**Hand-over after the visit: belt-feed axis, bag-making machines**

The customer needs an AC servo motor to drive the film feed through a toothed belt. With two similar customers, I expect 20,000 a year.

**Ratings.** 1 kW at 2000 rpm, 4.77 N m continuous, 14.3 N m peak, 3000 rpm at most. Their drive stays: three phases, 220 V, 5.6 A continuous and 16.8 A peak. It reads position at 20 bits a turn over 5 V serial RS-485. It holds the axis, so no brake.

**Mounting.** A 130 mm square pad with a recess of 110 H7, 8 mm deep, and four M8 screws on a 145 mm circle, put in from the motor's side. The pulley needs a shaft end that stands out 55 mm, the outer 47 mm at 22 h6, with an 8 x 7 key. The belt pulls with 490 N, 34 mm in front of the pad; allow 98 N along the shaft either way. Bearings should last 20,000 hours.

**Room.** At most 165 mm behind the pad and 125 mm from shaft axis to connector top. At most 8 kg, because one fitter lifts it.

**Cables.** Existing plugs fit MS3102A receptacles 20-18P (power) and 20-29P (signal). Both must face the same side.

**Surroundings.** Air up to 40 C, paper dust and hose-down: IP65 except at the shaft exit. At full load the winding must stay below 120 C. This version needs no oil seal, but others will want to fit one. Earth pin to any outside metal: 0.1 ohm at most. Shaft ends have arrived knocked and rusty from the present supplier; ours must not.

**Cost.** Factory cost of 150 euros at most.

**Our means.** Presses, winding, turning, milling, grinding, gear cutting, sheet metal, welding, moulding and painting in house; outside, the usual foundries, forges, extruders, and makers of rubber, boards, magnets, bearings, sensors and sintered parts.

# The design

**Torque in 165 mm**

The pulley sits on the shaft, so there is nothing to gear. What I have to find is 4.77 N m, continuously, from a closed motor with no fan. A bore of 71 mm and a stack of 45 mm ask for a shear of 4.77 / (π/2 x 0.071² x 0.045) = 13.4 kPa at the gap, and 40 kPa at peak. Rare-earth magnets do that. Ferrite would be cheaper, but has about 0.4 T of remanence against 1.2, so the stack would grow to some 135 mm and the motor to about 237 mm. It loses on length.

I take twelve teeth and ten poles, with one coil to a tooth: the end turns stay short. This pairing cogs 60 times a turn, once every 6 degrees. Two rows of magnets, offset by 3 degrees, set one row's cogging against the other's. The magnets are 3.5 mm thick on a 62 mm core, with 0.3 mm of glass tape over them. That makes 69.6 mm, and leaves a running gap of 0.7 mm.

Each tooth gets 46 turns of 1 mm wire, and four coils in series make a phase. I estimate 35 mV per rpm and 0.54 ohm a phase. At 3000 rpm that is 105 V a phase, or 182 V between lines, so the 220 V drive can still push current. At 2000 rpm and 5.6 A it gives 3 x 70 x 5.6 / 209 = 5.6 N m cold. Hot magnets take about 8% of it, and iron and bearings some more. I expect 4.9 N m hot, and 14.4 at peak.

The stator sheet could be segmented, which packs more copper. But twelve segments in each of ninety layers are 1080 pieces to stamp, join and hold round. At 150 euros I take one-piece sheets and pay with a 3.5 mm lane through each slot for the winding needle. The sheets are M400-50A, 0.5 mm thick, stamped in progressive dies and welded in six notches.

**A frame that clears the customer's screws**

The M8 screws sit 51.3 mm from both centre planes and go in from behind. A square body would bury them. I recess its corners into a cross with arms 88 mm wide, which leaves 7.3 mm beside each screw's centre; the head needs 6.5.

One cast pot with the flange on it would save a joint. Over 75 mm, 2 degrees of draft is 2.6 mm on the radius to bore away, just where the stator needs a sound seat. So the housing is a 6063 extrusion, sawn to 75 mm, and its grooves and the four 5.8 mm tie-screw holes come with the section. Shields close both ends, and four M5 x 90 screws pull them together. The front shield is gravity die cast in A356, because its 11.5 mm flange is thick for pressure casting. Rear shield, encoder cover and connector box are thinner, and 20,000 a year pays for pressure dies in A380. Grey iron is out: some 1.7 kg of aluminium would become about 4.5 kg, and the motor more than 9.

The stator is shrunk in. It measures 120.2 mm and the bore 120. At 200 C the housing grows by 23e-6 x 180 x 120 = 0.50 mm, so even the largest stack drops in with 0.24 mm to spare. With both at 100 C, aluminium has outgrown steel by 0.11 mm. The nominal fit keeps 0.09 mm, but the loosest is only just tight. A 4 mm spring pin therefore backs it up. At peak torque it sees 14.3 / 0.058 = 247 N, about 31 MPa in shear. Half the stack is turned half round, so the pin's groove ends at mid-stack and the pin also stops the stator from creeping rearward.

**Shaft and bearings**

The belt pulls 46 mm ahead of the front bearing's middle, and the bearings stand 78.5 mm apart. The front one carries 490 x 124.5 / 78.5 = 777 N, the rear one 287 N. With the preload and 98 N of pull, a 6206 sees an equivalent of about 890 N against 19.5 kN, or some 90,000 hours at 2000 rpm. A 25 mm bearing would last long enough too. I take 30 mm because it leaves the pulley a shoulder with almost 3 mm of flat face, and has twice the bending stiffness.

The front bearing is clamped by a retainer plate. The rear 6204 floats against a wave spring of 115 N, more than the 98 N push, so the shaft stays seated forward. The shaft is C45, turned and then ground between centres. Its worst bending is at the relief behind the pulley seat, 21.4 mm across: 490 x 26 / 961 = 13 MPa. Tripled for the notch, and with 7 MPa of torsion at peak, it stays far below the 200 MPa or so that C45 endures.

For the later oil seal I bore a 47 mm seat in the spigot and leave a 29.9 mm land under it. Here the seat stays empty.

**Position, wires and earth**

A bare disc and reading head would be shorter, but somebody must set their gap in clean air on every motor. I buy a closed 35 mm optical unit with its own bearings. A flat and one screw hold it on an 8 mm stub, and a frame of spring steel lets it follow the shaft's run-out but not turn.

A ring-shaped FR4 board joins the 24 coil ends and the star point, which saves hand-made splices. Moulded PBT rings carry the end turns, film lines the slots, and epoxy fills the rest and leads heat to the iron. Three leads arch over the resin and pass through a bushed slot into the connector box. The box is 24.3 mm high, enough for solder cups and the earth screw.

O-rings seal the shields, the cover and the power receptacle; flat gaskets seal the box and the signal receptacle. The gasket and the O-ring at the box lie in recesses, so metal meets metal and carries the earth. Serrated washers bite through the paint there. Five signal wires have 40 mm of slack, so the cover comes off far enough to unplug them.

**Putting it together**

The stator is wound, soldered, potted and shrunk into its housing. The rotor goes into the front shield shaft first, and the retainer's screws are tightened from the front. The housing is lowered over the rotor on a fixture, because the magnets pull. Then come rear shield, tie screws, box and encoder. Current locks the rotor while the encoder stores its zero. Last come the cover, the key, a soft cap over the oiled shaft, and the labels.

**Check against the note**

- Torque and speed: to be tested. The estimates are only 3% and 1% above 4.77 and 14.3 N m. If they prove high, the stack must grow; 17.5 mm of length is free.
- Drive and feedback: 20 bits are met. The current rests on the torque test, and the voltage under load at 3000 rpm must be worked out with the winding's inductance. The drive must be set to this motor's constants, and the encoder's protocol is to be tested with it.
- Pad, screws, shaft end, key and both receptacles, facing the same side: met. The spigot is 6 mm high in the 8 mm recess.
- Shaft loads: met. Bearing fatigue life: met, about 90,000 hours; grease life is to be tested.
- Length 147.5 mm, height 111.5 mm, mass about 7 kg: met.
- Winding below 120 C: to be tested; I estimate 93.
- IP65: to be tested. The retainer's screw holes rely on thread locker. Plain MS3102A has no seal rating: a waterproof make must be ordered, for use with sealed plugs.
- Earth at 0.1 ohm: to be tested, first at the signal receptacle, whose shell is joined to the cover only by its screws. These need serrated washers too, which aren't in the model yet.
- Later oil seal: seat and land are met; how the seal runs on the land is to be tested. Shaft protection: capped and oiled; to be tested in transit.
- Cost: not costed; the parts must be priced before release. One-piece sheets, the sawn extrusion and the castings serve it.

Two weak spots stay open. The shrink fit has almost nothing left at its hot limit: the stack needs more oversize, once the housing's hoop stress is worked out. No sensor watches the winding; the drive must, and the customer has yet to confirm that it can. Otherwise a thermistor must be added.

I accept two more. With all play one way the rotor may run 0.07 mm off centre, a tenth of the gap. The board is potted, so a fault there costs the stator.

design.py (build123d, millimetres) builds the pieces and their assembly, and ends with product, the parts list, where each made piece names the folder of its shop programs. Its other words: bodies: what moves as one, the first standing still; joins: how the copies of a body hold; joints: a tree, each at 0 in the pose drawn; loose: taken away before the rest moves; cables: drawn only; order: each copy with the way it comes from, and how far; show: about six seconds of the product at work; stands: false if it is held, hung or bolted down; mounted: what a wall, door or bench holds; in_place: wound, tied or threaded where it sits; yearly: how many are made in a year; spec: the ratings, loads, sizes and flows of such a product; drives: what moves each axis; tools: tool points with their payload; tolerances: datums, sizes and fits that matter, by piece. Part 1 of 2:

FILE: design.py
"""AC servo motor: 1 kW, 220 V, 2000 rpm, 130 mm flange, keyed shaft, optical encoder, no brake, no oil seal.

The motor's own frame has z along the shaft, from the flange face to the rear, and y toward the receptacles.
"""

import functools
import math

from build123d import *


# Shop practice
DRAFT, CORE_DRAFT = 1, 2  # die castings, outside and inside
STOCK, GRAVITY_STOCK = 0.6, 1.2  # on cast faces that are machined
LEAD_IN = 0.5
PITCH = {2.5: 0.45, 3: 0.5, 4: 0.7, 5: 0.8}
CLEAR = {2.5: 2.9, 3: 3.4, 4: 4.5, 5: 5.5}
CORD, GLAND_W, GLAND_DEPTH, GLAND_AT = 1.5, 2, 1.2, 0.8  # O-rings, squeezed 20%
GASKET_T, GASKET_SET = 1, 0.85  # flat gaskets, free and squeezed

# Frame
FRAME, LENGTH = 130, 147.5
ARM, ARM_R = 44, 6  # the body is a cross: half the width of an arm, and the radius of its corners
REGISTER_L, REGISTER_PLAY, FRONT_REGISTER_ID, REAR_REGISTER_ID = 4, 0.03, 113, 114
TIE_X, TIE_Y, TIE_L, TIE_TAP = 56.5, 39, 90, 9.5  # length and thread
TIES = [(TIE_X, TIE_Y), (-TIE_Y, TIE_X), (-TIE_X, -TIE_Y), (TIE_Y, -TIE_X)]
RIB_T, RIBS, ROOT_R = 3.5, 6, 1  # inside both shields

# Front shield: 130 mm servo flange with a spigot of 110 h7 and four 9 mm holes on PCD 145
FLANGE_T, FLANGE_R, FRONT_T = 11.5, 14, 18.5
BOLT_CIRCLE, BOLT_HOLE, BOLT_CHAMFER = 145, 9, 1
SPOT_D, SPOT_DEPTH = 17, 1  # seats behind the flange for M8 washers ISO 7089
SPIGOT_D, SPIGOT_H = 109.98, 6
DISH = [(28.5, 4.2), (33.5, 2.5), (43, 4.2), (50, SPIGOT_H)]  # rings in the spigot's face: radius, and the height beyond it
SEAL_D, SEAL_Z = 47, 0.3  # seat to DIN 3760 for the optional oil seal 30 x 47 x 6
THROAT_D, THROAT_T, CLIP_ROOM_D = 30.5, 1.5, 54
FRONT_WEB_Z, FRONT_HUB_D, FRONT_RIB_Z = 3, 72, 16
RETAINER_PCD, RETAINER_FIRST, RETAINER_SINK_D = 78, 90, 5  # the counterbore leaves a screw's head more room than the hole leaves its shank
RETAINER_THREAD, RETAINER_SCREW_L, RETAINER_BOSS_D = 2.5, 16, 10  # the screws go in from the front, into the retainer
RETAINER_T, RETAINER_OD, RETAINER_ID, RETAINER_LOBE_R = 3, 72, 54, 5.5
RETAINER_RECESS, RETAINER_PLAY = 1.5, 0.1  # the recess only centres it on the bearing, whose seat is in the shield
CLOCK_D, CLOCK_L, CLOCK_DEPTH, CLOCK_HOLE = 3, 8, 5.5, 3.3  # a pin in the shield lines its threads up with the screws

# Housing
HOUSING_L = 75
GROOVE_W, GROOVE_FIRST, GROOVE_PITCH = 3.2, 23.2, 5.5
GROOVE_DEPTHS = (4.5, 6, 6)  # they leave 4.7 mm of wall round the shrink fit
FRONT_BORE, REAR_BORE = 119, 120  # the stator stops on the step between them
TIE_HOLE = 5.8  # ISO 273 coarse, because these holes are extruded
SLOT_L, SLOT_W, SLOT_Z = 16, 12, 80.5  # way out for the phase leads
GUARD_WALL, GUARD_L, GUARD_PLAY = 1, 4.8, 0.1  # the bush that lines it
EARTH_X, EARTH_Z, EARTH_TURN, EARTH_THREAD = -11.5, 69, 9, 4
TONGUE_T, BARREL_D, BARREL_AT, BARREL_END = 0.8, 3.4, 6.3, 11.1  # earth lug
WASHER_T = {3: 0.4, 4: 0.5}  # serrated washers in the earth path
LOCK_X, LOCK_Y, LOCK_D, LOCK_L, LOCK_PLAY = -15.5, 55, 4, 10, 0.1  # a spring pin under the box's gasket backs up the shrink fit
REAR_Z = FRONT_T + HOUSING_L

# Rear shield
REAR_T, LUG_T, LUG_X, LUG_Y, LUG_R = 9, 7, 50, 28, 8
REAR_WEB_T, REAR_HUB_D, REAR_HUB_L, REAR_THROAT_D, REAR_RIB_H = 3, 56, 9.5, 13, 5
PILOT_D, PILOT_ID = 63, 56  # for the encoder cover
COVER_PCD, COVER_TAP, COVER_BOSS_D, COVER_BOSS_H = 84, 7.2, 8, 8
POCKETS = [[(59, -22, 2), (46.5, -40.5, 2), (59, -40.5, 2)], [(59, 22, 2), (59, 34, 2), (50.9, 34, 2)]]  # cored out of each arm
MOAT_R, MOAT_W, MOAT_DEPTH = 60, 4.4, 1.6  # thins the rim from behind
COVER_Z = REAR_Z + REAR_T

# Encoder cover
COVER_L = LENGTH - COVER_Z
COVER_D, COVER_WALL, COVER_EDGE_R, COVER_SEAT_L = 68.5, 3, 4, 5
COVER_FOOT, COVER_FOOT_T, COVER_FOOT_R, TOWER_PORT_D = 72, 4, 6, 33.6
TOWER_W, TOWER_R, TOWER_Y, SIGNAL_Z = 40, 5, 48, 125

# Connector box
POWER_Z, BOX_H, BOX_R = 72, 24.3, 3
FOOT_W, FOOT_L, FOOT_T = 54, 41, 3.2
FOOT_SCREW_X, FOOT_SCREW_Y, FOOT_TAP, RELIEF_R, GUSSET = 23.5, 12, 5.6, 5.5, 4.5
FOOT_TAB_R, FOOT_TAB_OUT, FOOT_TAB_H = 5, 3, 2.4  # the round tab on the foot's front edge
# Both seals lie in recesses, so that receptacle, box and housing bear on each other metal to metal
BOX_GASKET_W, BOX_GASKET_ID, BOX_GASKET_PLAY, POWER_RING_ID = 38.6, 32.6, 0.2, 32
BOX_Y = FRAME / 2

# Receptacles: MIL-DTL-5015 shell size 20, coupling thread 1 1/4-18 UNEF
SHELL_FLANGE, SHELL_FLANGE_T, SHELL_FLANGE_R, SHELL_HOLES, SHELL_HOLE_D = 38.1, 3.2, 4.3, 29.4, 3.2
SHELL_THREAD_D, SHELL_ROOT_D, SHELL_PITCH, SHELL_TURNS, SHELL_H = 31.6, 30, 25.4 / 18, 10, 19
SHELL_BORE, SHELL_DEPTH, SHELL_BACK_D, SHELL_BACK_L, PIN_L, CUP_L = 26.5, 17, 28.6, 7, 13, 5
SHELL_PORT_D, SHELL_TAP, POWER_PIN_R, SIGNAL_PIN_R = 31, 7.2, 8.2, (9.8, 4.6)
CUP_D, HEAVY_CUP_D, SLEEVE_T, SLEEVE_L = 2.6, 3.6, 0.3, 7  # solder cups, and the sleeves over the live ones
POWER_Y, SIGNAL_Y = BOX_Y + BOX_H, TOWER_Y + GASKET_SET

# Bearings (bore, outside, width, ball, number of balls)
FRONT_BEARING, REAR_BEARING = (30, 62, 16, 9.5, 9), (20, 47, 14, 7.9, 8)
FRONT_BEARING_Z, REAR_BEARING_Z = 4, 83.5
JOURNAL_FIT, SEAT_PLAY = 0.01, 0.01  # k5 on the shaft, H6 in the front shield and H7 in the rear one
COLLAR_Z, RETAINER_NIP = FRONT_BEARING_Z + FRONT_BEARING[2], 0.15  # the retainer stays clear of the hub, so that it squeezes the outer ring
RETAINER_Z = COLLAR_Z - RETAINER_RECESS
HUB_FACE_Z, RETAINER_HEAD_Z = RETAINER_Z - RETAINER_NIP, RETAINER_Z + RETAINER_T - RETAINER_SCREW_L
SPRING_Z = REAR_BEARING_Z + REAR_BEARING[2]
SPRING_OD, SPRING_ID, SPRING_T, SPRING_H, SPRING_WAVES = 46.6, 39.8, 0.46, COVER_Z - REAR_WEB_T - SPRING_Z, 4
CLIP_GROOVE_D, CLIP_GROOVE_W, CLIP_T = 28.6, 1.6, 1.5  # DIN 471, 30 mm

# Stator: twelve teeth, needle wound
SHEET_T, SHEETS, STACK_Z = 0.5, 90, 31.5
STACK_L = SHEET_T * SHEETS
STACK_END = STACK_Z + STACK_L
SHRINK = 0.2  # slides into the housing at 200 C, and stays tight over its limits with both at 100 C
STATOR_OD, STATOR_ID = REAR_BORE + SHRINK, 71
LOCK_Z = STACK_Z + STACK_L / 2 + SHEET_T + LOCK_D / 2  # the front half of the stack lies half a turn round, so the pin's groove ends before the pin
TEETH, FIRST_TOOTH, TOOTH_W, TOOTH_NECK, TOOTH_ROOT = 12, 15, 9.5, 38, 52.5
SLOT_MOUTH, SHOE_T, SLOT_R, WELDS, WELD_NOTCH_R = 3.5, 1.2, 0.5, 6, 1  # the mouth's width stays free through the slot, for a needle of 2.5
TOOTH_ANGLES = [FIRST_TOOTH + 360 / TEETH * k for k in range(TEETH)]

# Insulation: a liner in each slot, a bobbin half on each end of the stack, and resin round it all
LINER_T, LINER_OUT, LINER_SHORT = 0.25, 2.5, 0.3  # it stands out of the stack, and stops short of the slot's mouth
BOBBIN_D, BOBBIN_PLAY, BOBBIN_FOOT, BRIDGE_R, CHEEK_T = 112, 0.05, LINER_OUT + 0.1, 1, 1.5
INNER_CHEEK_W, INNER_CHEEK_H, OUTER_CHEEK_W, OUTER_CHEEK_H, RIM_H = 16.9, 7.4, 20, 8.8, 6
PEG_R, PEG_D, PEG_L, PEG_ANGLES = 54.9, 1.9, 2.5, (15, 165, 225, 315)  # uneven, so that a bobbin half fits the stack one way only
PEG_SLOT_W, PEG_SLOT_L = 2.1, 2.7  # radial slots in the stack centre the pegs, however much the moulding has shrunk
GUIDE_R, GUIDE_ANGLE, GUIDE_D, GUIDE_H, GUIDE_HOLE = 53.9, 255, 2, 3, 2.2  # one more peg does that for the board
TERMINAL_X, TERMINAL_Y, TERMINAL_D, TERMINAL_L, TERMINAL_OUT, TERMINAL_GRIP, TERMINAL_GAP = 54.1, 4.5, 1.2, 9, 0.8, 0.04, 4
POTTING_D, POTTING_FRONT_Z, POTTING_REAR_Z, POTTING_EDGE = 113, 22, 90, 1.2
WELL_W, WELL_Y = 9, 51.5  # a groove at 45 degrees in its rear edge leads the phase leads to the housing's slot

# Winding: 46 turns a tooth, in nested layers of 12, 12, 12 and 10; 0.54 ohm and 35 mV per rpm a phase
WIRE_D, COIL_BUILD = 1, [(38.3, 3.3), (44.6, 5), (52, 5)]  # radius, and the coil's thickness there
BOARD_T, RING_OD, RING_ID, TERMINAL_HOLE, RING_NOTCH_W, RING_NOTCH_Y = 1.6, 112, 78, 1.5, 12, 52
LEAD_D, LEAD_HOLE, LEAD_R, LEAD_BEND_R, LEAD_PITCH = 2, 1.75, 42.5, 6, 2.5
LEAD_ANGLES = {"U": 60, "V": 90, "W": 120}  # over the gaps between coils
BRIDGE_H, RING_Z = BOBBIN_FOOT + BRIDGE_R, STACK_END + OUTER_CHEEK_H
COIL_WINDOW = (TOOTH_W + 2 * LINER_T, STACK_L + 2 * BRIDGE_H, BRIDGE_H - LINER_OUT)
TERMINAL_Z = RING_Z + BOARD_T + TERMINAL_OUT - TERMINAL_L

# Rotor: ten poles in two rows
POLES, SKEW, CORE_OD, CORE_ID, NIB_W, NIB_H = 10, 3, 62, 36, 2, 0.6
MAGNET_W, MAGNET_T, MAGNET_L, MAGNET_EDGE, GLUE_LINE, WRAP_T = 17.1, 3.5, 22, 1.3, 0.03, 0.3  # a magnet is 0.5 shorter than its pack
BALANCE_OD, BALANCE_T, BALANCE_PCD, BALANCE_HOLE = 68, 3, 52, 5
ROD_HOLE = 4  # two rods line the sheets up; the holes lie half the skew off a pole, so a pack that is turned over has the skew

# Shaft: end 22 h6 with a keyway for the DIN 6885 key 8 x 7
SHAFT_D, SHAFT_OUT, SHAFT_USABLE = 21.99, 55, 47
KEY_W, KEY_H, KEY_L, KEYWAY_DEPTH, KEY_SETBACK = 8, 7, 36, 4, 3
SEAL_LAND_D, COLLAR_D, CORE_SEAT_D, REAR_COLLAR_D, NECK_D = 29.9, 39, CORE_ID + 0.06, 26, 12
STUB_D, STUB_Z, STUB_L, STUB_TAP, STUB_FLAT, STUB_FLAT_L = 8, 108, 10.5, 9, 0.5, 7  # carries the encoder, which its flat clocks
CENTRE_D, CENTRE_PILOT, CENTRE_DEPTH = 5.3, 2.5, 4.5  # centre holes DIN 332: A 2.5 in the tip, D M3 in the stub
KEYWAY_W = KEY_W - 0.03  # P9
KEY_Z = -SHAFT_OUT + KEY_SETBACK + KEY_L / 2

# Encoder: a closed, calibrated unit with its own bearings and a blind hollow shaft
ENCODER_D, ENCODER_H, ENCODER_BASE_H, ENCODER_PORT_D, POST_Y, POST_TAP = 35, 18.8, 11, 8, 14, 6
HUB_D, HUB_L, HUB_BORE_L, HUB_PLAY = 12, 15.5, 11.5, 0.1
SOCKET_Y, SOCKET_SIZE, SOCKET_PITCH, PLUG_SIZE, PLUG_Z = -12, (14, 5, 6.6), 2, (11.8, 3.8, 6.85), 2  # JST PH, five ways
LOOP_R, LOOP_X, LOOP_RISE, LOOP_PITCH = 6.5, 19, 5, 1.1  # slack in the harness

# Encoder mount: a frame round the encoder on four bent legs; about 300 N/mm sideways, 25 N/mm along the shaft and 350 N m/rad in torsion
MOUNT_T, MOUNT_BEND_R, MOUNT_H, MOUNT_W, MOUNT_R, MOUNT_ID = 0.4, 1.6, 5.5, 40, 6, 36
LEG_W, LEG_X, LEG_ROOT_R, TOE_L, TOE_R = 18, 22.5, 0.4, 3.2, 4  # LEG_X: a leg's outer face; the toe runs on past its screw
WING_X, WING_TAP, WING_BOSS_D = 27, 6.6, 7
MOUNT_Z = COVER_Z + REGISTER_L
ENCODER_Z = MOUNT_Z + MOUNT_T
SOCKET_Z = ENCODER_Z + ENCODER_H

# Shipping cap and labels
CAP_WALL, CAP_PLAY, CAP_DRAFT, CAP_RIDGE, CAP_COLLAR_D, CAP_CONE_Z, CAP_RIM_Z = 0.9, 0.15, 0.55, 19.3, 41.5, -10, -6.3
CAP_RIBS, CAP_RIB_R, CAP_RIB_L, CAP_GRIP = 3, 1, 20, 0.2  # ribs inside grip the shaft and spring the wall out
CAP_END_Z = -SHAFT_OUT - 0.3
LABEL_W, LABEL_H, LABEL_T, LABEL_R, LABEL_Z = 30, 45, 0.2, 0.5, 78
PLATE_W, PLATE_H = 60, 36  # rating plate

# Limits of the fits, under and over the diameter as drawn
SPIGOT_LIMITS, SHAFT_LIMITS, KEYWAY_LIMITS = (-0.015, 0.02), (-0.003, 0.01), (-0.021, 0.015)  # 110 h7, 22 h6 and 8 P9
JOURNAL_LIMITS, FRONT_SEAT_LIMITS, REAR_SEAT_LIMITS = (-0.008, 0.001), (-0.01, 0.009), (-0.005, 0.015)  # k5, 62 H6, and the upper part of 47 H7
STATOR_LIMITS, REGISTER_LIMITS = (-0.05, 0.06), (-0.005, 0.02)  # both in the housing's H7 bores

BELOW, ABOVE = (Align.CENTER, Align.CENTER, Align.MAX), (Align.CENTER, Align.CENTER, Align.MIN)


def lean(height, angle=DRAFT):
    return height * math.tan(math.radians(angle))


def polar(radius, angle):
    return radius * math.cos(math.radians(angle)), radius * math.sin(math.radians(angle))


def circle_of(diameter, count, first=0):
    return [polar(diameter / 2, first + 360 / count * k) for k in range(count)]


def corners(x, y):
    return [(x, y), (-x, y), (-x, -y), (x, -y)]


BOLTS = circle_of(BOLT_CIRCLE, 4, 45)
RETAINER_SCREWS = circle_of(RETAINER_PCD, 3, RETAINER_FIRST)
CLOCK_PIN = polar(RETAINER_PCD / 2, RETAINER_FIRST + 180)
COVER_SCREWS = circle_of(COVER_PCD, 4, 45)
FOOT_SCREWS = corners(FOOT_SCREW_X, FOOT_SCREW_Y)
SHELL_SCREWS = corners(SHELL_HOLES / 2, SHELL_HOLES / 2)
WING_SCREWS, POST_SCREWS = circle_of(2 * WING_X, 2), circle_of(2 * POST_Y, 2, 90)
PEGS = [polar(PEG_R, angle) for angle in PEG_ANGLES]
TERMINAL_R, TERMINAL_TURN = math.hypot(TERMINAL_X, TERMINAL_Y), math.degrees(math.atan2(TERMINAL_Y, TERMINAL_X))
TERMINALS = [polar(TERMINAL_R, angle + way * TERMINAL_TURN) for angle in TOOTH_ANGLES for way in (-1, 1)]
LEAD_PADS = {phase: polar(LEAD_R, angle) for phase, angle in LEAD_ANGLES.items()}
ROD_HOLES = circle_of(BALANCE_PCD, 2, SKEW / 2)
PHASE_PINS = {"U": "F", "V": "I", "W": "B"}
POWER_PINS = dict(zip("FEDCBAHG", circle_of(2 * POWER_PIN_R, 8)), I=(0, 0))  # insert 20-18
SIGNAL_PINS = dict(zip("ABCDEFGHJKLMNPRST", circle_of(2 * SIGNAL_PIN_R[0], 12, -75) + circle_of(2 * SIGNAL_PIN_R[1], 5, 54)))  # insert 20-29


def outline(points, plane=Plane.XZ):
    """A closed sketch through (u, v) or (u, v, corner radius); on XZ it is a profile of (radius, z) to revolve."""
    with BuildSketch(plane) as sketch:
        Polygon(*[p[:2] for p in points], align=None)
        for u, v, radius in (p for p in points if len(p) == 3):
            fillet(sketch.vertices().sort_by_distance((u, v, 0))[0], radius)
    return sketch.sketch


def on_top(y, z, x=0):
    """A face that looks toward the receptacles."""
    return Plane((x, y, z), x_dir=(1, 0, 0), z_dir=(0, 1, 0))


def cross(z=0):
    """The body's section: its recessed corners clear the mounting bolts."""
    with BuildSketch(Plane.XY.offset(z)) as sketch:
        RectangleRounded(FRAME, 2 * ARM, ARM_R)
        RectangleRounded(2 * ARM, FRAME, ARM_R)
        fillet(sketch.vertices().filter_by(lambda v: abs(abs(v.X) - ARM) + abs(abs(v.Y) - ARM) < 0.01), ARM_R)
    return sketch.sketch


def drill_depth(size, depth):
    """How deep the tap drill goes, at its full diameter, for a thread of that depth."""
    return round(depth + 1.6 * PITCH[size], 1)


def drilled(diameter, depth):
    """A blind hole toward -z, with the drill's point."""
    with BuildPart() as hole:
        revolve(outline([(0, 0), (diameter / 2, 0), (diameter / 2, -depth), (0, -depth - 0.3 * diameter)]), Axis.Z)
    return hole.part


def tapped(size, depth):
    """A blind tapped hole toward -z, with its tap drill's point."""
    core, floor = (size - PITCH[size]) / 2, -drill_depth(size, depth)
    with BuildPart() as hole:
        revolve(outline([(0, 0), (size / 2, 0), (size / 2, -depth), (core, -depth), (core, floor), (0, floor - 0.6 * core)]), Axis.Z)
    return hole.part


def register(diameter, z, way):
    """Profile of a pilot that stands on the face at z, with its O-ring groove and lead-in, from its root to its tip."""
    r, root = (diameter - REGISTER_PLAY) / 2, diameter / 2 - GLAND_DEPTH
    steps = [(r, 0), (r, GLAND_AT), (root, GLAND_AT), (root, GLAND_AT + GLAND_W), (r, GLAND_AT + GLAND_W), (r, REGISTER_L - LEAD_IN), (r - LEAD_IN, REGISTER_L)]
    return [(radius, z + way * along) for radius, along in steps]


# Turned profiles, (radius, z), each from its open end
SPIGOT_TURN = [(SPIGOT_D / 2 - LEAD_IN, -SPIGOT_H), (SPIGOT_D / 2, -SPIGOT_H + LEAD_IN), (SPIGOT_D / 2, 0)]
SEAL_BORE = [(SEAL_D / 2 + LEAD_IN, -SPIGOT_H), (SEAL_D / 2, -SPIGOT_H + LEAD_IN), (SEAL_D / 2, SEAL_Z), (THROAT_D / 2, SEAL_Z)]
FRONT_SEAT_R, REAR_SEAT_R, RECESS_R = (FRONT_BEARING[1] + SEAT_PLAY) / 2, (REAR_BEARING[1] + SEAT_PLAY) / 2, (FRONT_BEARING[1] + RETAINER_PLAY) / 2
FRONT_SEAT = [(FRONT_SEAT_R + LEAD_IN, HUB_FACE_Z), (FRONT_SEAT_R, HUB_FACE_Z - LEAD_IN), (FRONT_SEAT_R, FRONT_BEARING_Z), (CLIP_ROOM_D / 2, FRONT_BEARING_Z),
              (CLIP_ROOM_D / 2, THROAT_T), (THROAT_D / 2, THROAT_T), (THROAT_D / 2, 0)]
REAR_SEAT = [(REAR_SEAT_R + LEAD_IN, -REAR_HUB_L), (REAR_SEAT_R, -REAR_HUB_L + LEAD_IN), (REAR_SEAT_R, REAR_T - REAR_WEB_T),
             (REAR_THROAT_D / 2, REAR_T - REAR_WEB_T), (REAR_THROAT_D / 2, REAR_T)]
HOUSING_BORE = [(REAR_BORE / 2 + LEAD_IN, HOUSING_L), (REAR_BORE / 2, HOUSING_L - LEAD_IN), (REAR_BORE / 2, STACK_Z - FRONT_T), (FRONT_BORE / 2, STACK_Z - FRONT_T),
                (FRONT_BORE / 2, LEAD_IN), (FRONT_BORE / 2 + LEAD_IN, 0)]
COVER_SEAT = [(PILOT_D / 2 + LEAD_IN, 0), (PILOT_D / 2, LEAD_IN), (PILOT_D / 2, COVER_SEAT_L)]
RETAINER_SEAT = [(RECESS_R + LEAD_IN, 0), (RECESS_R, LEAD_IN), (RECESS_R, RETAINER_RECESS), (RETAINER_ID / 2, RETAINER_RECESS)]
FRONT_JOURNAL_R, REAR_JOURNAL_R, STUB_R = (FRONT_BEARING[0] + JOURNAL_FIT) / 2, (REAR_BEARING[0] + JOURNAL_FIT) / 2, STUB_D / 2 - 0.01
SHOULDER_Z, CORE_SEAT_Z, CORE_SEAT_END = SHAFT_USABLE - SHAFT_OUT, STACK_Z - BALANCE_T, STACK_END + BALANCE_T + 1
RELIEF_W, RELIEF_DEPTH = 1.6, 0.3  # the grinding wheel runs out in these


def relief(radius, shoulder, way):
    """A shallow groove before a shoulder; way points away from the shoulder."""
    start = shoulder + way * RELIEF_W
    return [(radius, start), (radius - RELIEF_DEPTH, start), (radius - RELIEF_DEPTH, shoulder)]


SHAFT_FRONT = [(SHAFT_D / 2 - 1, -SHAFT_OUT), (SHAFT_D / 2, -SHAFT_OUT + 1), *relief(SHAFT_D / 2, SHOULDER_Z, -1), (SEAL_LAND_D / 2 - 1, SHOULDER_Z), (SEAL_LAND_D / 2, SHOULDER_Z + 1),
               (SEAL_LAND_D / 2, FRONT_BEARING_Z - CLIP_GROOVE_W), (CLIP_GROOVE_D / 2, FRONT_BEARING_Z - CLIP_GROOVE_W), (CLIP_GROOVE_D / 2, FRONT_BEARING_Z),
               (FRONT_JOURNAL_R, FRONT_BEARING_Z), *relief(FRONT_JOURNAL_R, COLLAR_Z, -1), (COLLAR_D / 2, COLLAR_Z)]
SHAFT_REAR = [(STUB_R - LEAD_IN, STUB_Z + STUB_L), (STUB_R, STUB_Z + STUB_L - LEAD_IN), *relief(STUB_R, STUB_Z, 1), (NECK_D / 2, STUB_Z), (NECK_D / 2, SPRING_Z + 1),
              (REAR_JOURNAL_R - LEAD_IN, SPRING_Z + 1), (REAR_JOURNAL_R, SPRING_Z + 1 - LEAD_IN), *relief(REAR_JOURNAL_R, REAR_BEARING_Z, 1), (REAR_COLLAR_D / 2, REAR_BEARING_Z),
              (REAR_COLLAR_D / 2, CORE_SEAT_END), (CORE_SEAT_D / 2 - LEAD_IN, CORE_SEAT_END), (CORE_SEAT_D / 2, CORE_SEAT_END - 1), (CORE_SEAT_D / 2, CORE_SEAT_Z), (COLLAR_D / 2, CORE_SEAT_Z)]
BALANCE_BORE = [(CORE_ID / 2 + LEAD_IN, 0), (CORE_ID / 2, LEAD_IN), (CORE_ID / 2, BALANCE_T)]
CENTRE_L = CENTRE_D / 2 / lean(1, 30)  # to the apex of the 60 degree cone


@functools.cache
def front_shield_casting():
    """Gravity die cast: the flange is too thick for pressure die casting."""
    stock, rim_z, hub_z, step = GRAVITY_STOCK, FRONT_T + REGISTER_L, HUB_FACE_Z + GRAVITY_STOCK, 0.15
    with BuildPart() as shield:
        # Flange, and the stub of the body behind it
        with BuildSketch(Plane.XY.offset(-stock)):
            RectangleRounded(FRAME, FRAME, FLANGE_R)
        extrude(amount=FLANGE_T + stock, taper=DRAFT)
        extrude(cross(-stock), FRONT_T + 2 * stock, taper=DRAFT)
        # Spigot with its dished face, and the register for the housing
        heights = [SPIGOT_H] + [height for _, height in DISH]
        dish = [p for (r, height), before in zip(DISH, heights) for p in ((r - step, -before), (r + step, -height))]
        revolve(outline([(0, -SPIGOT_H), *dish, (SPIGOT_D / 2 + stock - lean(SPIGOT_H, CORE_DRAFT), -SPIGOT_H), (SPIGOT_D / 2 + stock, -stock), (0, -stock)]), Axis.Z)
        with Locations((0, 0, FRONT_T + stock)):
            Cone(FRONT_BORE / 2 + stock, FRONT_BORE / 2 + stock - lean(REGISTER_L, CORE_DRAFT), REGISTER_L - stock, align=ABOVE)
        # Hollow round the bearing hub
        wall = lean(rim_z - FRONT_WEB_Z, CORE_DRAFT)
        revolve(outline([(0, rim_z), (0, hub_z), (FRONT_HUB_D / 2, hub_z), (FRONT_HUB_D / 2 + wall, FRONT_WEB_Z, 2),
                         (FRONT_REGISTER_ID / 2 - wall, FRONT_WEB_Z, 2), (FRONT_REGISTER_ID / 2, rim_z)]), Axis.Z, mode=Mode.SUBTRACT)
        # Bosses for the retainer's screws and pin, and ribs
        with Locations([(x, y, hub_z) for x, y in (*RETAINER_SCREWS, CLOCK_PIN)]):
            Cone(RETAINER_BOSS_D / 2 + lean(hub_z - FRONT_WEB_Z, CORE_DRAFT), RETAINER_BOSS_D / 2, hub_z - FRONT_WEB_Z, align=BELOW)
        with BuildSketch(Plane.XY.offset(FRONT_RIB_Z)):
            with PolarLocations((FRONT_HUB_D + FRONT_REGISTER_ID) / 4, RIBS):
                Rectangle((FRONT_REGISTER_ID - FRONT_HUB_D) / 2 + 2, RIB_T)
        extrude(amount=FRONT_WEB_Z - FRONT_RIB_Z, taper=-CORE_DRAFT)
        fillet(shield.edges(Select.NEW), ROOT_R)
        # Cored centre and bolt holes
        seat, room, throat, seal = FRONT_SEAT_R - 0.8, CLIP_ROOM_D / 2 - 1, THROAT_D / 2 - 1, SEAL_D / 2 - 1
        revolve(outline([(0, hub_z), (seat, hub_z), (seat - 0.55, FRONT_BEARING_Z + stock, 1), (room, FRONT_BEARING_Z + stock), (room - 0.2, THROAT_T + stock, 1),
                         (throat, THROAT_T + stock), (throat - 0.2, -stock), (seal - 0.3, -stock, 1), (seal, -SPIGOT_H), (0, -SPIGOT_H)]), Axis.Z, mode=Mode.SUBTRACT)
        with Locations([(x, y, -stock) for x, y in BOLTS]):
            Cone(BOLT_HOLE / 2 - 1.2, BOLT_HOLE / 2 - 0.7, FLANGE_T + stock, align=ABOVE, mode=Mode.SUBTRACT)
    return shield.part


def make_front_shield():
    with BuildPart() as shield:
        add(front_shield_casting())
        # Flange face, spigot and seal seat
        revolve(outline([*SPIGOT_TURN, (FRAME, 0), (FRAME, -SPIGOT_H)]), Axis.Z, mode=Mode.SUBTRACT)
        revolve(outline([*SEAL_BORE, (0, SEAL_Z), (0, -SPIGOT_H)]), Axis.Z, mode=Mode.SUBTRACT)
        # Bearing seat, the retainer's face and the register
        revolve(outline([*FRONT_SEAT, (0, 0), (0, HUB_FACE_Z)]), Axis.Z, mode=Mode.SUBTRACT)
        with Locations((0, 0, HUB_FACE_Z)):
            Cylinder(RETAINER_PCD / 2 + RETAINER_BOSS_D, 2 * GRAVITY_STOCK, align=ABOVE, mode=Mode.SUBTRACT)
        revolve(outline([(FRAME, FRONT_T), *register(FRONT_BORE, FRONT_T, 1), (FRAME, FRONT_T + REGISTER_L)]), Axis.Z, mode=Mode.SUBTRACT)
        with Locations(Plane.YX), Locations([(y, x) for x, y in BOLTS]):
            CounterSinkHole(BOLT_HOLE / 2, BOLT_HOLE / 2 + BOLT_CHAMFER, counter_sink_angle=90)
        with Locations([(x, y, FLANGE_T - SPOT_DEPTH) for x, y in BOLTS]):
            Cylinder(SPOT_D / 2, FRONT_T, align=ABOVE, mode=Mode.SUBTRACT)
        with Locations(Plane.YX), Locations([(y, x, SPIGOT_H) for x, y in RETAINER_SCREWS]):
            CounterBoreHole(CLEAR[RETAINER_THREAD] / 2, RETAINER_SINK_D / 2, SPIGOT_H + RETAINER_HEAD_Z)
        with Locations((*CLOCK_PIN, HUB_FACE_Z)):
            add(drilled(CLOCK_D, CLOCK_DEPTH), mode=Mode.SUBTRACT)
        with Locations([(x, y, FRONT_T) for x, y in TIES]):
            add(tapped(5, TIE_TAP), mode=Mode.SUBTRACT)
    return shield.part


def housing_section():
    """The extrusion: six grooves on each side, less the two that would lie under the connector box."""
    with BuildSketch() as section:
        add(cross())
        for side in range(4):
            for k in range(side == 1, len(GROOVE_DEPTHS)):
                with Locations(Rot(Z=90 * side)), Locations([(FRAME / 2, way * (GROOVE_FIRST + GROOVE_PITCH * k)) for way in (-1, 1)]):
                    SlotOverall(2 * GROOVE_DEPTHS[k], GROOVE_W, mode=Mode.SUBTRACT)
        Circle(FRONT_BORE / 2 - STOCK, mode=Mode.SUBTRACT)
        with Locations(TIES):
            Circle(TIE_HOLE / 2, mode=Mode.SUBTRACT)
    return section.sketch


def make_housing():
    with BuildPart() as housing:
        extrude(housing_section(), HOUSING_L)
        revolve(outline([*HOUSING_BORE, (0, 0), (0, HOUSING_L)]), Axis.Z, mode=Mode.SUBTRACT)
        with BuildSketch(on_top(FRAME / 2, SLOT_Z - FRONT_T)):
            SlotOverall(SLOT_L, SLOT_W)
        with BuildSketch(on_top(FRAME / 2, EARTH_Z - FRONT_T, EARTH_X)):
            Circle(EARTH_THREAD / 2)
        with BuildSketch(on_top(FRAME / 2, LOCK_Z - FRONT_T, LOCK_X)):
            Circle(LOCK_D / 2)
        extrude(amount=-10, mode=Mode.SUBTRACT)
        with Locations(on_top(FRAME / 2, POWER_Z - FRONT_T)), Locations(FOOT_SCREWS):
            add(tapped(3, FOOT_TAP), mode=Mode.SUBTRACT)
    return housing.part


def make_lead_bush():
    """Keeps the phase leads off the edges of the housing's slot; z = 0 lies on the housing."""
    with BuildPart() as bush:
        for grow, amount in ((GUARD_WALL, GUARD_WALL), (-GUARD_PLAY, -GUARD_L)):
            with BuildSketch():
                SlotOverall(SLOT_L + 2 * grow, SLOT_W + 2 * grow)
            extrude(amount=amount, taper=DRAFT)
        with BuildSketch(Plane.XY.offset(GUARD_WALL)):
            SlotOverall(SLOT_L - 2 * (GUARD_PLAY + GUARD_WALL), SLOT_W - 2 * (GUARD_PLAY + GUARD_WALL))
        extrude(amount=-GUARD_WALL - GUARD_L, taper=DRAFT, mode=Mode.SUBTRACT)
        fillet(bush.faces().sort_by(Axis.Z)[-1].inner_wires()[0].edges(), 0.6)
    return bush.part


def arm_pockets():
    with BuildPart() as cores:
        for pocket in POCKETS:
            with BuildSketch(Plane.XY.offset(LUG_T - REAR_WEB_T)), PolarLocations(0, 4):
                add(outline(pocket, Plane.XY))
            extrude(amount=REAR_WEB_T - LUG_T - STOCK, taper=-3)
        fillet(cores.edges().group_by(Axis.Z)[-1], 0.8)
    return cores.part


@functools.cache
def rear_shield_casting():
    web_z, pilot_z = REAR_T - REAR_WEB_T, REAR_T + REGISTER_L + STOCK
    with BuildPart() as shield:
        extrude(cross(-STOCK), REAR_T + 2 * STOCK, taper=DRAFT)
        # Lugs for the heads of the tie screws
        with BuildSketch(Plane.XY.offset(LUG_T)):
            with PolarLocations(0, 4), Locations((LUG_X, LUG_Y)):
                RectangleRounded(30, 24, LUG_R, align=Align.MIN)
        extrude(amount=REAR_T, taper=-5, mode=Mode.SUBTRACT)
        # Register and bearing hub, with the hollow between them
        with Locations((0, 0, -STOCK)):
            Cone(REAR_BORE / 2 + STOCK - lean(REGISTER_L, CORE_DRAFT), REAR_BORE / 2 + STOCK, REGISTER_L - STOCK, align=BELOW)
        hollow = REAR_REGISTER_ID / 2  # its chamfered edge lies 3.3 mm from the nearest live terminal
        revolve(outline([(0, -REGISTER_L), (hollow + 0.8, -REGISTER_L), (hollow, 0.8 - REGISTER_L), (hollow - 0.5, web_z, 1.5), (0, web_z)]), Axis.Z, mode=Mode.SUBTRACT)
        revolve(outline([(0, -REAR_HUB_L), (REAR_HUB_D / 2, -REAR_HUB_L), (REAR_HUB_D / 2 + lean(web_z + REAR_HUB_L, CORE_DRAFT), web_z, 1.5),
                         (REAR_HUB_D / 2 + 4, web_z), (REAR_HUB_D / 2 + 4, REAR_T), (0, REAR_T)]), Axis.Z)
        with BuildSketch(Plane.XY.offset(web_z - REAR_RIB_H)):
            with PolarLocations((REAR_HUB_D + REAR_REGISTER_ID) / 4, RIBS):
                Rectangle((REAR_REGISTER_ID - REAR_HUB_D) / 2 + 2, REAR_WEB_T)
        extrude(amount=REAR_RIB_H, taper=-3)
        fillet(shield.edges(Select.NEW), ROOT_R)
        with Locations([(x, y, web_z) for x, y in COVER_SCREWS]):
            Cone(COVER_BOSS_D / 2, COVER_BOSS_D / 2 + lean(COVER_BOSS_H, 3), COVER_BOSS_H, align=BELOW)
        fillet(shield.edges().filter_by(GeomType.CIRCLE).filter_by_position(Axis.Z, web_z - 0.01, web_z + 0.01).filter_by(lambda e: 4 < e.radius < 5), ROOT_R)
        # Pilot for the cover, with the two seats of the encoder's mount
        with Locations((0, 0, REAR_T + STOCK)):
            Cone(PILOT_D / 2 + STOCK, PILOT_D / 2 + STOCK - lean(REGISTER_L, CORE_DRAFT), REGISTER_L, align=ABOVE)
        with BuildSketch(Plane.XY.offset(REAR_T)) as well:
            Circle(PILOT_ID / 2)
            with Locations(WING_SCREWS):
                Circle(WING_BOSS_D / 2, mode=Mode.SUBTRACT)
            fillet(well.vertices().filter_by(lambda v: abs(v.Y) > 1), 1.5)
        extrude(amount=pilot_z - REAR_T, taper=-5, mode=Mode.SUBTRACT)
        fillet(shield.faces().filter_by(Plane.XY).filter_by_position(Axis.Z, REAR_T - 0.01, REAR_T + 0.01).edges(), ROOT_R)
        # Cored centre and screw holes
        seat, throat = REAR_SEAT_R - 0.3, REAR_THROAT_D / 2 - 0.4
        revolve(outline([(0, -REAR_HUB_L), (seat, -REAR_HUB_L), (seat - 0.45, web_z - STOCK, 0.8), (throat, web_z - STOCK), (throat - 0.3, REAR_T), (0, REAR_T)]), Axis.Z, mode=Mode.SUBTRACT)
        with Locations([(x, y, -STOCK) for x, y in TIES]):
            Cone(CLEAR[5] / 2 + 0.35, CLEAR[5] / 2, LUG_T + STOCK, align=ABOVE, mode=Mode.SUBTRACT)
        add(arm_pockets(), mode=Mode.SUBTRACT)
        inner, outer, floor = MOAT_R - MOAT_W / 2, MOAT_R + MOAT_W / 2, REAR_T - MOAT_DEPTH
        revolve(outline([(inner, REAR_T + STOCK), (inner + 0.3, floor, ROOT_R), (outer - 0.3, floor, ROOT_R), (outer, REAR_T + STOCK)]), Axis.Z, mode=Mode.SUBTRACT)
    return shield.part


def make_rear_shield():
    pilot_z = REAR_T + REGISTER_L
    with BuildPart() as shield:
        add(rear_shield_casting())
        revolve(outline([(FRAME, 0), *register(REAR_BORE, 0, -1), (FRAME, -REGISTER_L)]), Axis.Z, mode=Mode.SUBTRACT)
        revolve(outline([*REAR_SEAT, (0, REAR_T), (0, -REAR_HUB_L)]), Axis.Z, mode=Mode.SUBTRACT)
        revolve(outline([(FRAME, REAR_T), *register(PILOT_D, REAR_T, 1), (0, pilot_z), (0, pilot_z + 1), (FRAME, pilot_z + 1)]), Axis.Z, mode=Mode.SUBTRACT)
        with Locations([(x, y, REAR_T) for x, y in COVER_SCREWS]):
            add(tapped(4, COVER_TAP), mode=Mode.SUBTRACT)
        with Locations([(x, y, pilot_z) for x, y in WING_SCREWS]):
            add(tapped(3, WING_TAP), mode=Mode.SUBTRACT)
    return shield.part


def cover_room():
    """The inside of the encoder cover."""
    mouth, end = PILOT_D / 2 - 0.4, COVER_L - COVER_WALL
    return outline([(0, -STOCK), (mouth, -STOCK), (mouth - lean(end, 1.5), end, 2), (0, end)])


def cover_port():
    """The opening under the encoder's receptacle."""
    with BuildPart() as port:
        with Locations(on_top(TOWER_Y + STOCK, SIGNAL_Z - COVER_Z)):
            Cone(TOWER_PORT_D / 2 - lean(TOWER_Y / 2, 1.5), TOWER_PORT_D / 2, TOWER_Y / 2, align=BELOW)
    return port.part


def tower_cores():
    """Lighten the tower from the cover's foot."""
    with BuildPart() as cores:
        with BuildSketch(Plane.XY.offset(-STOCK)), Locations((0, TOWER_Y - 7.5)):
            RectangleRounded(TOWER_W - 5, 10, 2.5)
        extrude(amount=4, taper=5)
        fillet(cores.faces().sort_by(Axis.Z)[-1].edges(), ROOT_R)
        with Locations([(x, COVER_FOOT / 2 - 2, -STOCK) for x in (-SHELL_HOLES / 2, SHELL_HOLES / 2)]):
            Cone(2.8, 2.3, 11, align=ABOVE)
    return cores.part


@functools.cache
def encoder_cover_casting():
    tower_l = SIGNAL_Z - COVER_Z + TOWER_W / 2
    with BuildPart() as cover:
        revolve(outline([(0, -STOCK), (COVER_D / 2, -STOCK), (COVER_D / 2 - lean(COVER_L), COVER_L, COVER_EDGE_R), (0, COVER_L)]), Axis.Z)
        with BuildSketch(Plane.XY.offset(-STOCK)):
            RectangleRounded(COVER_FOOT, COVER_FOOT, COVER_FOOT_R)
        extrude(amount=COVER_FOOT_T + STOCK, taper=CORE_DRAFT)
        # Tower for the receptacle
        narrow = TOWER_W / 2 - lean(tower_l)
        plan = [(TOWER_W / 2, STOCK), (-TOWER_W / 2, STOCK), (-narrow, -tower_l, TOWER_R), (narrow, -tower_l, TOWER_R)]
        extrude(outline(plan, on_top(TOWER_Y + STOCK, 0)), TOWER_Y / 2, dir=(0, -1, 0))
        revolve(cover_room(), Axis.Z, mode=Mode.SUBTRACT)
        add(cover_port(), mode=Mode.SUBTRACT)
        add(tower_cores(), mode=Mode.SUBTRACT)
        with Locations([(x, y, -STOCK) for x, y in COVER_SCREWS]):
            Cone(CLEAR[4] / 2 + 0.35, CLEAR[4] / 2, COVER_FOOT_T + STOCK, align=ABOVE, mode=Mode.SUBTRACT)
    return cover.part


def make_encoder_cover():
    with BuildPart() as cover:
        add(encoder_cover_casting())
        revolve(outline([(FRAME, 0), *COVER_SEAT, (0, COVER_SEAT_L), (0, -1), (FRAME, -1)]), Axis.Z, mode=Mode.SUBTRACT)
        split(bisect_by=on_top(TOWER_Y, 0), keep=Keep.BOTTOM)
        with Locations(on_top(TOWER_Y, SIGNAL_Z - COVER_Z)), Locations(SHELL_SCREWS):
            add(tapped(3, SHELL_TAP), mode=Mode.SUBTRACT)
    return cover.part


def gasket_recess():
    with BuildPart() as recess:
        with BuildSketch():
            RectangleRounded(BOX_GASKET_W + 2 * BOX_GASKET_PLAY, BOX_GASKET_W + 2 * BOX_GASKET_PLAY, BOX_R)
        extrude(amount=GASKET_SET, taper=5)
    return recess.part


@functools.cache
def connector_box_casting():
    with BuildPart() as box:
        with BuildSketch():
            RectangleRounded(FOOT_W, FOOT_L, BOX_R)
        extrude(amount=FOOT_T, taper=3)
        with Locations((0, FOOT_L / 2 + FOOT_TAB_OUT - FOOT_TAB_R)):
            Cone(FOOT_TAB_R, FOOT_TAB_R - lean(FOOT_TAB_H, 10), FOOT_TAB_H, align=ABOVE)
        with BuildSketch(Plane.XY.offset(FOOT_T)):
            RectangleRounded(TOWER_W, TOWER_W, BOX_R)
        extrude(amount=BOX_H - FOOT_T, taper=1.5)
        # A gusset on each side, between the reliefs for the foot's screws
        reach = TOWER_W / 2 + GUSSET
        extrude(outline([(-reach, FOOT_T), (reach, FOOT_T), (reach - GUSSET - 1, FOOT_T + GUSSET + 1), (GUSSET + 1 - reach, FOOT_T + GUSSET + 1)]), FOOT_SCREW_Y - 2, both=True)
        with Locations([(x, y, FOOT_T) for x, y in FOOT_SCREWS]):
            Cone(RELIEF_R, RELIEF_R + lean(BOX_H, 1.5), BOX_H, align=ABOVE, mode=Mode.SUBTRACT)
            Cone(CLEAR[3] / 2 + 0.2, CLEAR[3] / 2, FOOT_T, align=BELOW, mode=Mode.SUBTRACT)
        Cone(SHELL_PORT_D / 2 + lean(BOX_H, CORE_DRAFT), SHELL_PORT_D / 2, BOX_H, align=ABOVE, mode=Mode.SUBTRACT)
        add(gasket_recess(), mode=Mode.SUBTRACT)
    return box.part


def make_connector_box():
    with BuildPart() as box:
        add(connector_box_casting())
        with Locations((0, 0, BOX_H)):
            Hole(POWER_RING_ID / 2 + CORD, GLAND_DEPTH)
        with Locations([(x, y, BOX_H) for x, y in SHELL_SCREWS]):
            add(tapped(3, SHELL_TAP), mode=Mode.SUBTRACT)
    return box.part


def box_gasket_face():
    with BuildSketch() as gasket:
        RectangleRounded(BOX_GASKET_W, BOX_GASKET_W, BOX_R)
        Circle(BOX_GASKET_ID / 2, mode=Mode.SUBTRACT)
    return gasket.sketch


def make_box_gasket():
    with BuildPart() as gasket:
        extrude(box_gasket_face(), GASKET_T)
    return gasket.part


def slot_corners(inset=0):
    """Round the wall of a slot that lies on the x axis, or that far inside it: the shoe's lip, the tooth's neck and root, the middle of the yoke, and back."""
    half, lip = 180 / TEETH, math.sqrt((STATOR_ID / 2) ** 2 - (SLOT_MOUTH / 2) ** 2)
    side = [Vector(lip + SHOE_T, -SLOT_MOUTH / 2), *(Vector(r, TOOTH_W / 2).rotate(Axis.Z, -half) for r in (TOOTH_NECK, TOOTH_ROOT))]
    wall = [*side, Vector(TOOTH_ROOT / math.cos(math.radians(half)), 0), *(Vector(p.X, -p.Y) for p in side[::-1])]
    inward = [(b - a).normalized().rotate(Axis.Z, 90) for a, b in zip(wall, wall[1:])]
    return [p + (a + b) * (inset / (1 + a.dot(b))) for p, a, b in zip(wall, inward[:1] + inward, inward + inward[-1:])]


def stator_slot():
    """One slot, on the x axis, from inside the bore to the yoke."""
    start, *bends, end = slot_corners()
    return outline([(start.X - 3, start.Y), (start.X, start.Y), *[(p.X, p.Y, SLOT_R) for p in bends], (end.X, end.Y), (end.X - 3, end.Y)], Plane.XY)


def lock_notch():
    with BuildSketch() as notch:
        with Locations((LOCK_X, LOCK_Y)):
            RectangleRounded(LOCK_D + LOCK_PLAY, 5, 0.4, align=(Align.CENTER, Align.MIN))
    return notch.sketch


def stator_face():
    with BuildSketch() as sheet:
        Circle(STATOR_OD / 2)
        Circle(STATOR_ID / 2, mode=Mode.SUBTRACT)
        with PolarLocations(0, TEETH, FIRST_TOOTH - 180 / TEETH):
            add(stator_slot(), mode=Mode.SUBTRACT)
        with PolarLocations(STATOR_OD / 2, WELDS, FIRST_TOOTH):
            SlotCenterToCenter(2 * WELD_NOTCH_R, 2 * WELD_NOTCH_R, rotation=90, mode=Mode.SUBTRACT)
        add(lock_notch(), mode=Mode.SUBTRACT)
        with Locations([Pos(*peg) * Rot(Z=angle) for peg, angle in zip(PEGS, PEG_ANGLES)]):
            SlotOverall(PEG_SLOT_L, PEG_SLOT_W, mode=Mode.SUBTRACT)
    return sheet.sketch


def make_stator_lamination():
    with BuildPart() as sheet:
        extrude(stator_face(), SHEET_T)
    return sheet.part


def liner_corners(inset=0):
    start, *bends, end = slot_corners(inset)
    return [start + (bends[0] - start).normalized() * LINER_SHORT, *bends, end + (bends[-1] - end).normalized() * LINER_SHORT]


@functools.cache
def make_slot_liner():
    """Film folded to the slot's wall; z = 0 is its front end."""
    outer, inner = ([(p.X, p.Y, SLOT_R - inset) for p in liner_corners(inset)] for inset in (0, LINER_T))
    with BuildPart() as liner:
        section = outline([outer[0][:2], *outer[1:-1], outer[-1][:2], inner[-1][:2], *inner[-2:0:-1], inner[0][:2]], Plane.XY)
        extrude(section, STACK_L + 2 * LINER_OUT, dir=(0, 0, 1))
    return liner.part


def tooth_bridge():
    """Carries a coil over the end of its tooth. The wings of its inner cheek hold the outer turns, and keep the liners from sliding."""
    face, edge = COIL_BUILD[0][0] - BOBBIN_PLAY, INNER_CHEEK_W / 2
    back, half, narrow = face - CHEEK_T, TOOTH_W / 2 - BOBBIN_PLAY, edge - lean(CHEEK_T, 180 / TEETH)
    with BuildPart() as bridge:
        extrude(outline([(-half, 0), (half, 0), (half, BRIDGE_H, BRIDGE_R), (-half, BRIDGE_H, BRIDGE_R)], Plane.YZ.offset(back + 0.2)), TOOTH_ROOT + 1 - back, dir=(1, 0, 0))
        cheek = outline([(back, -narrow), (face, -edge), (face, edge), (back, narrow)], Plane.XY.offset(BOBBIN_FOOT))
        extrude(cheek, INNER_CHEEK_H - BOBBIN_FOOT, dir=(0, 0, 1), taper=DRAFT)
    return bridge.part


@functools.cache
def make_bobbin_half():
    """A ring with a bridge for each tooth; z = 0 lies on the stack. Its rim is the coils' outer cheek, and takes the terminal pins."""
    rise = OUTER_CHEEK_H - BOBBIN_FOOT
    with BuildPart() as bobbin:
        Cylinder(BOBBIN_D / 2, BOBBIN_FOOT, align=ABOVE)
        with Locations((0, 0, BOBBIN_FOOT)):
            Cone(BOBBIN_D / 2, BOBBIN_D / 2 - lean(rise), rise, align=ABOVE)
        for amount, taper in ((-BOBBIN_FOOT, 0), (rise, -DRAFT)):
            with BuildSketch(Plane.XY.offset(BOBBIN_FOOT)):
                RegularPolygon(TOOTH_ROOT + BOBBIN_PLAY, TEETH, major_radius=False, rotation=FIRST_TOOTH - 180 / TEETH)
            extrude(amount=amount, taper=taper, mode=Mode.SUBTRACT)
        # Gaps in the cheek: round each pin for the wire, and between the coils
        between_coils = 2 * (TOOTH_ROOT * math.sin(math.pi / TEETH) - OUTER_CHEEK_W / 2 * math.cos(math.pi / TEETH))
        with BuildSketch(Plane.XY.offset(RIM_H)):
            with PolarLocations(TERMINAL_X, TEETH, FIRST_TOOTH), GridLocations(0, 2 * TERMINAL_Y, 1, 2):
                Rectangle(6, TERMINAL_GAP)
            with PolarLocations(TERMINAL_X, TEETH, FIRST_TOOTH - 180 / TEETH):
                Rectangle(6, between_coils)
        extrude(amount=OUTER_CHEEK_H - RIM_H, taper=-CORE_DRAFT, mode=Mode.SUBTRACT)
        with PolarLocations(0, TEETH, FIRST_TOOTH):
            add(tooth_bridge())
        with Locations([(x, y, TERMINAL_Z - STACK_END) for x, y in TERMINALS]):
            Cylinder((TERMINAL_D - TERMINAL_GRIP) / 2, RIM_H, align=ABOVE, mode=Mode.SUBTRACT)
        with Locations(PEGS):
            Cylinder(PEG_D / 2, PEG_L, align=BELOW)
        with Locations((*polar(GUIDE_R, GUIDE_ANGLE), OUTER_CHEEK_H)):
            Cylinder(GUIDE_D / 2, GUIDE_H, align=ABOVE)
        for ends in (bobbin.edges().group_by(Axis.Z)[0], bobbin.edges().group_by(Axis.Z)[-1]):
            chamfer(ends, LEAD_IN)
    return bobbin.part

@functools.cache
def make_terminal_pin():
    with BuildPart() as pin:
        Cylinder(TERMINAL_D / 2, TERMINAL_L, align=ABOVE)
        chamfer(pin.edges().filter_by(GeomType.CIRCLE), 0.3)
    return pin.part


@functools.cache
def coil_envelope():
    """Forty-six turns round one tooth, with each end wound twice round its terminal pin; z = 0 is the middle of the stack."""
    width, length, radius = COIL_WINDOW
    with BuildPart() as envelope:
        for x, build in COIL_BUILD:
            with BuildSketch(Plane.YZ.offset(x)):
                RectangleRounded(width + 2 * build, length + 2 * build, radius + build)
        loft(ruled=True)
        with Locations([(TERMINAL_X, way * TERMINAL_Y, STACK_L / 2 + RIM_H) for way in (-1, 1)]):
            Cylinder(TERMINAL_D / 2 + WIRE_D, 2 * WIRE_D, align=ABOVE)
            Box(3 * WIRE_D, WIRE_D, WIRE_D, align=(Align.MAX, Align.CENTER, Align.MIN))
    return envelope.part


@functools.cache
def make_coil():
    with BuildPart() as coil:
        add(coil_envelope())
        with BuildSketch(Plane.YZ):
            RectangleRounded(*COIL_WINDOW)
        extrude(amount=TOOTH_ROOT, mode=Mode.SUBTRACT)
        with Locations([(TERMINAL_X, way * TERMINAL_Y) for way in (-1, 1)]):
            Hole(TERMINAL_D / 2)
    return coil.part


def ring_face():
    """The board's outline; the phase leads pass through its notch."""
    with BuildSketch() as face:
        Circle(RING_OD / 2)
        with Locations((0, RING_NOTCH_Y)):
            RectangleRounded(RING_NOTCH_W, 10, 1.5, align=(Align.CENTER, Align.MIN), mode=Mode.SUBTRACT)
        Circle(RING_ID / 2, mode=Mode.SUBTRACT)
        with Locations(polar(GUIDE_R, GUIDE_ANGLE)):
            Circle(GUIDE_HOLE / 2, mode=Mode.SUBTRACT)
    return face.sketch


@functools.cache
def make_connection_board():
    with BuildPart() as board:
        with BuildSketch():
            add(ring_face())
            for places, hole in ((TERMINALS, TERMINAL_HOLE), (list(LEAD_PADS.values()), LEAD_HOLE)):
                with Locations(places):
                    Circle(hole / 2, mode=Mode.SUBTRACT)
        extrude(amount=BOARD_T)
    return board.part


FLIP = Rot(X=180)
BOBBIN_PLACES = [Pos(Z=STACK_Z) * FLIP, Pos(Z=STACK_END)]
LINER_PLACES = [Rot(Z=angle - 180 / TEETH) * Pos(Z=STACK_Z - LINER_OUT) for angle in TOOTH_ANGLES]
COIL_PLACES = [Rot(Z=angle) * Pos(Z=STACK_Z + STACK_L / 2) for angle in TOOTH_ANGLES]
TERMINAL_PLACES = [Pos(x, y, TERMINAL_Z) for x, y in TERMINALS]


def make_potting():
    """Cast under vacuum round a mandrel: it fills the slots, covers the end turns and every joint on the board, and anchors the phase leads."""
    bore, rim, edge = STATOR_ID / 2, POTTING_D / 2, POTTING_EDGE
    with BuildPart() as resin:
        for root, end, way in ((STACK_Z, POTTING_FRONT_Z, -1), (STACK_END, POTTING_REAR_Z, 1)):
            revolve(outline([(0, root), (rim, root), (rim, end - way * edge), (rim - edge, end), (0, end)]), Axis.Z)
        with BuildSketch(Plane.XY.offset(STACK_Z)), PolarLocations(0, TEETH, FIRST_TOOTH - 180 / TEETH):
            add(stator_slot())
        extrude(amount=STACK_L)
        mandrel = [(bore + LEAD_IN, POTTING_FRONT_Z), (bore, POTTING_FRONT_Z + LEAD_IN), (bore, POTTING_REAR_Z - LEAD_IN), (bore + LEAD_IN, POTTING_REAR_Z)]
        revolve(outline([(0, POTTING_FRONT_Z), *mandrel, (0, POTTING_REAR_Z)], Plane.XZ.rotated((0, 0, FIRST_TOOTH))), Axis.Z, mode=Mode.SUBTRACT)
        well = [(WELL_Y, POTTING_REAR_Z), (rim + 1, POTTING_REAR_Z), (rim + 1, POTTING_REAR_Z + WELL_Y - rim - 1)]
        extrude(outline(well, Plane.YZ), WELL_W / 2, both=True, mode=Mode.SUBTRACT)
        with Locations([(x, y, RING_Z + BOARD_T) for x, y in LEAD_PADS.values()]):
            Cone(LEAD_D / 2, LEAD_D, POTTING_REAR_Z - RING_Z - BOARD_T, align=ABOVE, mode=Mode.SUBTRACT)
        # What it encloses
        with BuildSketch(Plane.XY.offset(RING_Z)):
            add(ring_face())
        extrude(amount=BOARD_T, mode=Mode.SUBTRACT)
        for part, places in ((make_bobbin_half(), BOBBIN_PLACES), (make_slot_liner(), LINER_PLACES), (coil_envelope(), COIL_PLACES), (make_terminal_pin(), TERMINAL_PLACES)):
            with Locations(places):
                add(part, mode=Mode.SUBTRACT)
    return resin.solids().sort_by(SortBy.VOLUME)[-1]


def make_shaft():
    with BuildPart() as shaft:
        revolve(outline([(0, -SHAFT_OUT), *SHAFT_FRONT, *SHAFT_REAR[::-1], (0, STUB_Z + STUB_L)]), Axis.Z)
        with BuildSketch(on_top(SHAFT_D / 2 - KEYWAY_DEPTH, KEY_Z)):
            SlotOverall(KEY_L, KEYWAY_W, rotation=90)
        extrude(amount=KEY_H, mode=Mode.SUBTRACT)
        with Locations((0, STUB_D / 2 - STUB_FLAT, STUB_Z + STUB_L)):
            Box(STUB_D, STUB_D, STUB_FLAT_L, align=(Align.CENTER, Align.MIN, Align.MAX), mode=Mode.SUBTRACT)
        for end, hole in ((Pos(Z=-SHAFT_OUT) * FLIP, drilled(CENTRE_PILOT, CENTRE_DEPTH)), (Pos(Z=STUB_Z + STUB_L), tapped(3, STUB_TAP))):
            with Locations(end):
                add(hole, mode=Mode.SUBTRACT)
                Cone(0, CENTRE_D / 2, CENTRE_L, align=BELOW, mode=Mode.SUBTRACT)
    return shaft.part


def rotor_face():
    with BuildSketch() as sheet:
        Circle(CORE_OD / 2)
        with PolarLocations(CORE_OD / 2, POLES, 180 / POLES):
            Rectangle(2 * NIB_H, NIB_W)  # nibs that space the magnets
        Circle(CORE_ID / 2, mode=Mode.SUBTRACT)
        with Locations(ROD_HOLES):
            Circle(ROD_HOLE / 2, mode=Mode.SUBTRACT)
    return sheet.sketch


def make_rotor_lamination():
    with BuildPart() as sheet:
        extrude(rotor_face(), SHEET_T)
    return sheet.part


def make_magnet():
    seat = CORE_OD / 2 + GLUE_LINE
    foot = math.sqrt(seat**2 - (MAGNET_W / 2) ** 2)
    with BuildPart() as magnet:
        with BuildSketch():
            with BuildLine():
                ThreePointArc((foot, -MAGNET_W / 2), (seat, 0), (foot, MAGNET_W / 2))
                ThreePointArc((foot + MAGNET_EDGE, -MAGNET_W / 2), (CORE_OD / 2 + MAGNET_T, 0), (foot + MAGNET_EDGE, MAGNET_W / 2))
                for y in (-MAGNET_W / 2, MAGNET_W / 2):
                    Line((foot, y), (foot + MAGNET_EDGE, y))
            make_face()
        extrude(amount=MAGNET_L)
    return magnet.part


def ring(bore, outside, height):
    with BuildPart() as part:
        Cylinder(outside / 2, height, align=ABOVE)
        Hole(bore / 2)
    return part.part


def make_magnet_wrap():
    return ring(CORE_OD + 2 * MAGNET_T, CORE_OD + 2 * (MAGNET_T + WRAP_T), STACK_L)


def make_balance_ring():
    with BuildPart() as part:
        revolve(outline([*BALANCE_BORE, (BALANCE_OD / 2, BALANCE_T), (BALANCE_OD / 2, 0)]), Axis.Z)
        with Locations(circle_of(BALANCE_PCD, POLES)):
            Hole(BALANCE_HOLE / 2)  # pass the stacking rods, and take the balancing putty
    return part.part


def retainer_face():
    lobes = [*RETAINER_SCREWS, CLOCK_PIN]
    with BuildSketch() as plate:
        Circle(RETAINER_OD / 2)
        with Locations(lobes):
            Circle(RETAINER_LOBE_R)
        fillet(plate.vertices().filter_by(lambda v: min(math.dist((v.X, v.Y), p) for p in lobes) < RETAINER_LOBE_R + 0.01
                                          and math.hypot(v.X, v.Y) < RETAINER_OD / 2 + 0.01), RETAINER_LOBE_R)
        Circle(RETAINER_ID / 2, mode=Mode.SUBTRACT)
    return plate.sketch


def make_bearing_retainer():
    """Its lobes stand out past the rotor, to be gripped and turned until the shield's pin drops in."""
    with BuildPart() as plate:
        extrude(retainer_face(), RETAINER_T)
        revolve(outline([*RETAINER_SEAT, (RETAINER_ID / 2, 0)]), Axis.Z, mode=Mode.SUBTRACT)
        with Locations(RETAINER_SCREWS):
            Hole(RETAINER_THREAD / 2)
        with Locations(CLOCK_PIN):
            Hole(CLOCK_HOLE / 2)
    return plate.part


def mount_leg(screw_x):
    """Bent down from the frame, with its foot turned toward the screw."""
    way, t, tight, wide = math.copysign(1, screw_x - LEG_X), MOUNT_T, MOUNT_BEND_R, MOUNT_BEND_R + MOUNT_T
    toe = screw_x + way * TOE_L
    foot = [(LEG_X, t, tight), (toe, t), (toe, 0), (LEG_X - t, 0, wide)] if way > 0 else [(LEG_X, 0, wide), (toe, 0), (toe, t), (LEG_X - t, t, tight)]
    with BuildPart() as leg:
        extrude(outline([(MOUNT_W / 2, MOUNT_H), (LEG_X, MOUNT_H, wide), *foot, (LEG_X - t, MOUNT_H - t, tight), (MOUNT_W / 2, MOUNT_H - t)]), LEG_W / 2, both=True)
        fillet(leg.edges().filter_by(Axis.Z).filter_by_position(Axis.X, toe - 0.01, toe + 0.01), TOE_R)
    return leg.part
